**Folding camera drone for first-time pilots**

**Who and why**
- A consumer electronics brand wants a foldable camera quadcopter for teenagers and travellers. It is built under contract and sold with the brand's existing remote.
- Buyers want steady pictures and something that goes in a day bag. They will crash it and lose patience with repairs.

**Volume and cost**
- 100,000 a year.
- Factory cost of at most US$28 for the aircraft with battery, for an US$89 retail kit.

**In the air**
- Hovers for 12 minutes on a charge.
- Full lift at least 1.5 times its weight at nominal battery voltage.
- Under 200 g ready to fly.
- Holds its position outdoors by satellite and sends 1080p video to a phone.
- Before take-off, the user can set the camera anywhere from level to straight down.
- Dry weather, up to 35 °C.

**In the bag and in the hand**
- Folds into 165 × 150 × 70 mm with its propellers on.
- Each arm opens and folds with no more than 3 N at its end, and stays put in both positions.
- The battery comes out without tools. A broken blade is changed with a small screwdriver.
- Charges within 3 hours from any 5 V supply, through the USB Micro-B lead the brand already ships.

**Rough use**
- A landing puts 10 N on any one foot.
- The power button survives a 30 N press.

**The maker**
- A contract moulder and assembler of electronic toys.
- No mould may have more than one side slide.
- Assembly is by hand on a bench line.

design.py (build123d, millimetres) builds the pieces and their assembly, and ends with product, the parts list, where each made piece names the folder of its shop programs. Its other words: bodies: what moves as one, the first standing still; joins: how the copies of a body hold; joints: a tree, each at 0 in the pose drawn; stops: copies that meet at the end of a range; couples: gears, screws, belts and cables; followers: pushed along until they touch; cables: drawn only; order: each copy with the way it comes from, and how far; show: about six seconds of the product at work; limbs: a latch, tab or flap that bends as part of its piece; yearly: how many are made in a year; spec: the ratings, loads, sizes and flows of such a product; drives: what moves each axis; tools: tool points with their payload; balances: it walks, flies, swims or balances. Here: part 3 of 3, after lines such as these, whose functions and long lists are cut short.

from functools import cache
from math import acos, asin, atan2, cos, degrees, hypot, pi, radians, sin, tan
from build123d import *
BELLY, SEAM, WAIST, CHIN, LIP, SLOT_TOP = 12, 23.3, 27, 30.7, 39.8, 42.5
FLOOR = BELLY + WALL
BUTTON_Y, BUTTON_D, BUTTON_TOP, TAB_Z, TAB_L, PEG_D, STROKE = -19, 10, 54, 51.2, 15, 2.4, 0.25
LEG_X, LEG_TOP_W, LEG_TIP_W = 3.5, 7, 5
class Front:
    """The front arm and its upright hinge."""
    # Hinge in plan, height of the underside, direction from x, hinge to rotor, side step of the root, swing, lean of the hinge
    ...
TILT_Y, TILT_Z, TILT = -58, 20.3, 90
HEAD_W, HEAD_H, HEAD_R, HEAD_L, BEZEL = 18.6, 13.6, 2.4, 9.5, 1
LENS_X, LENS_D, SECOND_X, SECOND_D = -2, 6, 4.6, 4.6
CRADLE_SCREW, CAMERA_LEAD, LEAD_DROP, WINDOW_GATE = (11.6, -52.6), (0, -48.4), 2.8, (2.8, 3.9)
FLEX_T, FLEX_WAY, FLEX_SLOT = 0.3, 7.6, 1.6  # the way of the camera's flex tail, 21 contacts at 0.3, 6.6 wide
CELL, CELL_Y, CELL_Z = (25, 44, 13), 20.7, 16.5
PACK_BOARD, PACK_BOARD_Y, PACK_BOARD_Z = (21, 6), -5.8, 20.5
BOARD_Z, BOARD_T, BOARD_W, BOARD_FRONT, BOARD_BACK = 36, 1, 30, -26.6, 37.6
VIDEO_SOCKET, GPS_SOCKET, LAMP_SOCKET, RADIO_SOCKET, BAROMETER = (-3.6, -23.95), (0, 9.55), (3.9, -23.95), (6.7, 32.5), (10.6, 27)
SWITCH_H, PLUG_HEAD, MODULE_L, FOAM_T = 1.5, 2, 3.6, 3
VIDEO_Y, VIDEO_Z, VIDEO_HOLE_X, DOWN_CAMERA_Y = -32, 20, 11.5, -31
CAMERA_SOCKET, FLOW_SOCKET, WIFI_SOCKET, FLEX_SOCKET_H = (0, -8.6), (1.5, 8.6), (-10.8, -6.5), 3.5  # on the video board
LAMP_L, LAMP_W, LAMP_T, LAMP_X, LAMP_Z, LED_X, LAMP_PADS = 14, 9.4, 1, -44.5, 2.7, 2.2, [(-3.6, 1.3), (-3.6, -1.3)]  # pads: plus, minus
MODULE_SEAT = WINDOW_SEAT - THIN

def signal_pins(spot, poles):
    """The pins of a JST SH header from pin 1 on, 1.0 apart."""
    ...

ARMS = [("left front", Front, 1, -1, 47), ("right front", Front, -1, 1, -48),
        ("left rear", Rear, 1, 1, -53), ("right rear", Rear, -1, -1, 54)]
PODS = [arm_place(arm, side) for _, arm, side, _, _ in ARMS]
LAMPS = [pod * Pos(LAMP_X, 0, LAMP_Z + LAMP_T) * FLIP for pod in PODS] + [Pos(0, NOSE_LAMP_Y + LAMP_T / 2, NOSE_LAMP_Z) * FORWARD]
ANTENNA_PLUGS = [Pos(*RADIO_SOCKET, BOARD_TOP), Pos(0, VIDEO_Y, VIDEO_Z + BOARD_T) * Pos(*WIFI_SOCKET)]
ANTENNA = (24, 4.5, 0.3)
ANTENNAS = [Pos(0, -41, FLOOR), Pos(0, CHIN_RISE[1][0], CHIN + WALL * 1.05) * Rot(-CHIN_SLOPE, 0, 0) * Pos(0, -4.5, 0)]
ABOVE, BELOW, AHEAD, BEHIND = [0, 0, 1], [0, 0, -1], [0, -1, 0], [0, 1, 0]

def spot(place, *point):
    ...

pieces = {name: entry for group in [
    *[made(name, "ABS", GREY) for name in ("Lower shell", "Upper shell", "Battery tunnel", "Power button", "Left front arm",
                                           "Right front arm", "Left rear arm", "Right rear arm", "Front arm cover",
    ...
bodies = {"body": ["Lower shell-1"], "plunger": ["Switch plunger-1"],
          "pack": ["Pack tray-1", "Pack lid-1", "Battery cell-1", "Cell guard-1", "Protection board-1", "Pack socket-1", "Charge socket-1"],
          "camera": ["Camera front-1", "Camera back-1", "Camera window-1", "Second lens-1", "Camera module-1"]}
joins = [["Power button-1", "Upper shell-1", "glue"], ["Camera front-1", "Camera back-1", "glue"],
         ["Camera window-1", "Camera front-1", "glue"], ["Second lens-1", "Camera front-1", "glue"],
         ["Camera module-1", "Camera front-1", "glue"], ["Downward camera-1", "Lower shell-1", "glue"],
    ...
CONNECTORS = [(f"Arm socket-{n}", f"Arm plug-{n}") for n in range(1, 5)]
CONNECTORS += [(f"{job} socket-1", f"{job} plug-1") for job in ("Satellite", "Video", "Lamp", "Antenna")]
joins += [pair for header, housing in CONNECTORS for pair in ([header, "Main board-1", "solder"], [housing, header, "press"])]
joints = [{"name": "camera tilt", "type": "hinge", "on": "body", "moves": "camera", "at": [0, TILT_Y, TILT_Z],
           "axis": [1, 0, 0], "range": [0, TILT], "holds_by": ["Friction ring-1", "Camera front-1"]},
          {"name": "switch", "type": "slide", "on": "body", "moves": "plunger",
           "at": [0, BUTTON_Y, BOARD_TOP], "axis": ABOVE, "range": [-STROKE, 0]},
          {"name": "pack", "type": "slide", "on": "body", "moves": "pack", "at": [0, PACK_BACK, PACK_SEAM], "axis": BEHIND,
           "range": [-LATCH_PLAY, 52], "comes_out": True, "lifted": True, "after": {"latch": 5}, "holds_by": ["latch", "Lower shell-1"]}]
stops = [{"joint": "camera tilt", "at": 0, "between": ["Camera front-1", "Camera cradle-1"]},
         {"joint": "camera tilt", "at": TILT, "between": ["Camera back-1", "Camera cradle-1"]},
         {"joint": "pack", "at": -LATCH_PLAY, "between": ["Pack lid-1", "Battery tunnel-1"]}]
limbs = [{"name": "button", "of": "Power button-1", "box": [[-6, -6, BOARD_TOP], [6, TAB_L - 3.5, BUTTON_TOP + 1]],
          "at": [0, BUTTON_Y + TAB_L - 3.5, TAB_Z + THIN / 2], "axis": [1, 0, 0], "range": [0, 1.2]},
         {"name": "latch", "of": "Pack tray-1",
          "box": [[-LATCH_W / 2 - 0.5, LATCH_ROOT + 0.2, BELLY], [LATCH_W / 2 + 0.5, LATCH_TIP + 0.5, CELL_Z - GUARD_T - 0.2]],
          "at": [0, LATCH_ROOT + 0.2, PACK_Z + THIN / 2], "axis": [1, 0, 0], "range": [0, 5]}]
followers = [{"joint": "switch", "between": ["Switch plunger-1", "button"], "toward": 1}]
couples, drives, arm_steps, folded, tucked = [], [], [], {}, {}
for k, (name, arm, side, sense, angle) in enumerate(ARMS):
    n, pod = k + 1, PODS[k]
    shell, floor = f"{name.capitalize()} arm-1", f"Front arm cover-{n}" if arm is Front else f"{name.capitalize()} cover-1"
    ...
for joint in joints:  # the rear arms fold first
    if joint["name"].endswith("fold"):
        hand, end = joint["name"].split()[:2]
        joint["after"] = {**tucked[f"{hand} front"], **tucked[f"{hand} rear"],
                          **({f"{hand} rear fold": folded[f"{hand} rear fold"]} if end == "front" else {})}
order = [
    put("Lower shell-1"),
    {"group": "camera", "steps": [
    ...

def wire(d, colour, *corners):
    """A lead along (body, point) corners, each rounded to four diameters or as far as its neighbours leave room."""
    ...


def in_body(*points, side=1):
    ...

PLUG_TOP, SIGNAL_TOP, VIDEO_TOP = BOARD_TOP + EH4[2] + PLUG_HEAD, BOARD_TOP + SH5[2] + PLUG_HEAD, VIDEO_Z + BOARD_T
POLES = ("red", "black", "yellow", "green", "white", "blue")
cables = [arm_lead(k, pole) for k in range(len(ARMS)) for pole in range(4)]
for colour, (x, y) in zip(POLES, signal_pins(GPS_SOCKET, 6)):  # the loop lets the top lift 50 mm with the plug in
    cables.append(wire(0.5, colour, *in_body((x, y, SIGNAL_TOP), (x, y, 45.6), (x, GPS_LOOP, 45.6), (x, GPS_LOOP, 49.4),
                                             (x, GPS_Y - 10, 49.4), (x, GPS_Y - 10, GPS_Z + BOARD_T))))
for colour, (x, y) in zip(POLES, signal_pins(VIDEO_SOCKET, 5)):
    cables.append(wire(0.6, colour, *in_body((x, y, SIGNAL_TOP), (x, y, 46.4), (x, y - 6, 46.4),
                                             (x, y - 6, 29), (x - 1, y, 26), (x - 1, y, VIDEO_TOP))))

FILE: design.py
for colour, (x, y), land in zip(POLES, signal_pins(LAMP_SOCKET, 2), LAMP_PADS):
    end = spot(LAMPS[-1], *land, 0)
    cables.append(wire(0.5, colour, *in_body((x, y, SIGNAL_TOP), (x, y, 46.4), (x, y - 12, 46), (end[0], end[1] + 7.5, end[2]), end)))
for x, d, colour in ((9.2, 1.2, "red"), (-9.2, 1.2, "black"), (7.3, 0.4, "white"), (-7.3, 0.4, "white")):
    z = PACK_BOARD_Z + BOARD_T
    cables.append(wire(d, colour, *[("pack", (x, *at)) for at in ((CELL_Y - CELL[1] / 2, z + 4.8),
                                                                  (PACK_BOARD_Y - 0.6, z + 4.8), (PACK_BOARD_Y - 0.6, z))]))
lead_y, camera_y, flex_z = CAMERA_LEAD[1], VIDEO_Y + CAMERA_SOCKET[1], VIDEO_TOP + 1
flow_x, flow_y, antenna_end = FLOW_SOCKET[0], VIDEO_Y + FLOW_SOCKET[1], spot(ANTENNAS[1], 7.4, 0, ANTENNA[2])
radio, wifi = (spot(place, 0, -3, 1.85) for place in ANTENNA_PLUGS)
cables += [
    wire(FLEX_T, "#b8742a", *[("camera", (0, y, TILT_Z - LEAD_DROP)) for y in (TILT_Y - MODULE_SEAT + MODULE_L, TILT_Y + 3, lead_y)],
         *in_body((0, lead_y, CHIN - 1), (0, lead_y, 36), (0, camera_y, 36), (0, camera_y, flex_z))),
    wire(FLEX_T, "#b8742a", *in_body((flow_x, DOWN_CAMERA_Y + 4, FLOOR + 2.6), (flow_x, flow_y + 3.4, FLOOR + 2.6),
                                     (flow_x, flow_y + 3.4, 27), (flow_x, flow_y, 27), (flow_x, flow_y, flex_z))),
    wire(0.8, "grey", *in_body(wifi, (wifi[0], wifi[1] - 2.8, wifi[2]), (wifi[0], wifi[1] - 2.8, 18),
                               spot(ANTENNAS[0], wifi[0], 0, 3), spot(ANTENNAS[0], wifi[0], 0, ANTENNA[2]))),
    wire(0.8, "grey", *in_body(radio, (radio[0], 22, radio[2]), (7.4, 14, 40.5), (7.4, antenna_end[1], 40.5), antenna_end))]

spin = lambda turns: {f"{row[0]} rotor": 360 * turns for row in ARMS}
all_tucked = {joint: value for pose in tucked.values() for joint, value in pose.items()}
rear_folds, front_folds = ({joint: value for joint, value in folded.items() if end in joint} for end in ("rear", "front"))

product = {
    "name": "Folding camera quadcopter drone", "yearly": 100000, "balances": True,
    "pieces": pieces, "bodies": bodies, "joins": joins, "joints": joints, "stops": stops, "limbs": limbs,
    "followers": followers, "couples": couples, "drives": drives, "cables": cables, "order": order,
    "tools": [{"on": "Camera front-1", "at": [LENS_X, TILT_Y - HEAD_L, TILT_Z], "payload_kg": 0}],
    "spec": {"grams": 150, "volts": 3.7, "watts": 22, "run_hours": 0.2,
             "loads": [*[{"on": f"Hub-{n}", "newtons": 0.7, "way": ABOVE} for n in range(1, 5)],
                       *[{"on": f"Front arm cover-{k + 1}", "newtons": 10, "way": ABOVE, "at": spot(PODS[k], LEG_X + 2, 0, -Front.z)}
                         for k in range(2)],
                       *[{"on": f"Rear foot-{n}", "newtons": 10, "way": ABOVE} for n in (1, 2)],
                       {"on": "Power button-1", "newtons": 30, "way": BELOW, "at": [0, BUTTON_Y, BUTTON_TOP]},
                       *[{"on": header, "newtons": 10, "way": BELOW} for header, _ in CONNECTORS]]},
    "show": [{"move": all_tucked, "seconds": 0.5}, {"move": rear_folds, "seconds": 0.7},
             {"move": front_folds, "seconds": 0.7}, {"move": front_folds, "seconds": 0.4},
             {"move": dict.fromkeys(front_folds, 0), "seconds": 0.7},
             {"move": dict.fromkeys(rear_folds, 0), "seconds": 0.7}, {"move": dict.fromkeys(all_tucked, 0), "seconds": 0.5},
             {"move": {"button": 1.2}, "seconds": 0.2}, {"move": {"button": 0}, "light": True, "seconds": 0.2},
             {"move": {**spin(3), "camera tilt": TILT}, "seconds": 1.2, "steady": True},
             {"move": {**spin(6), "camera tilt": 0}, "seconds": 1.2, "steady": True}],
}
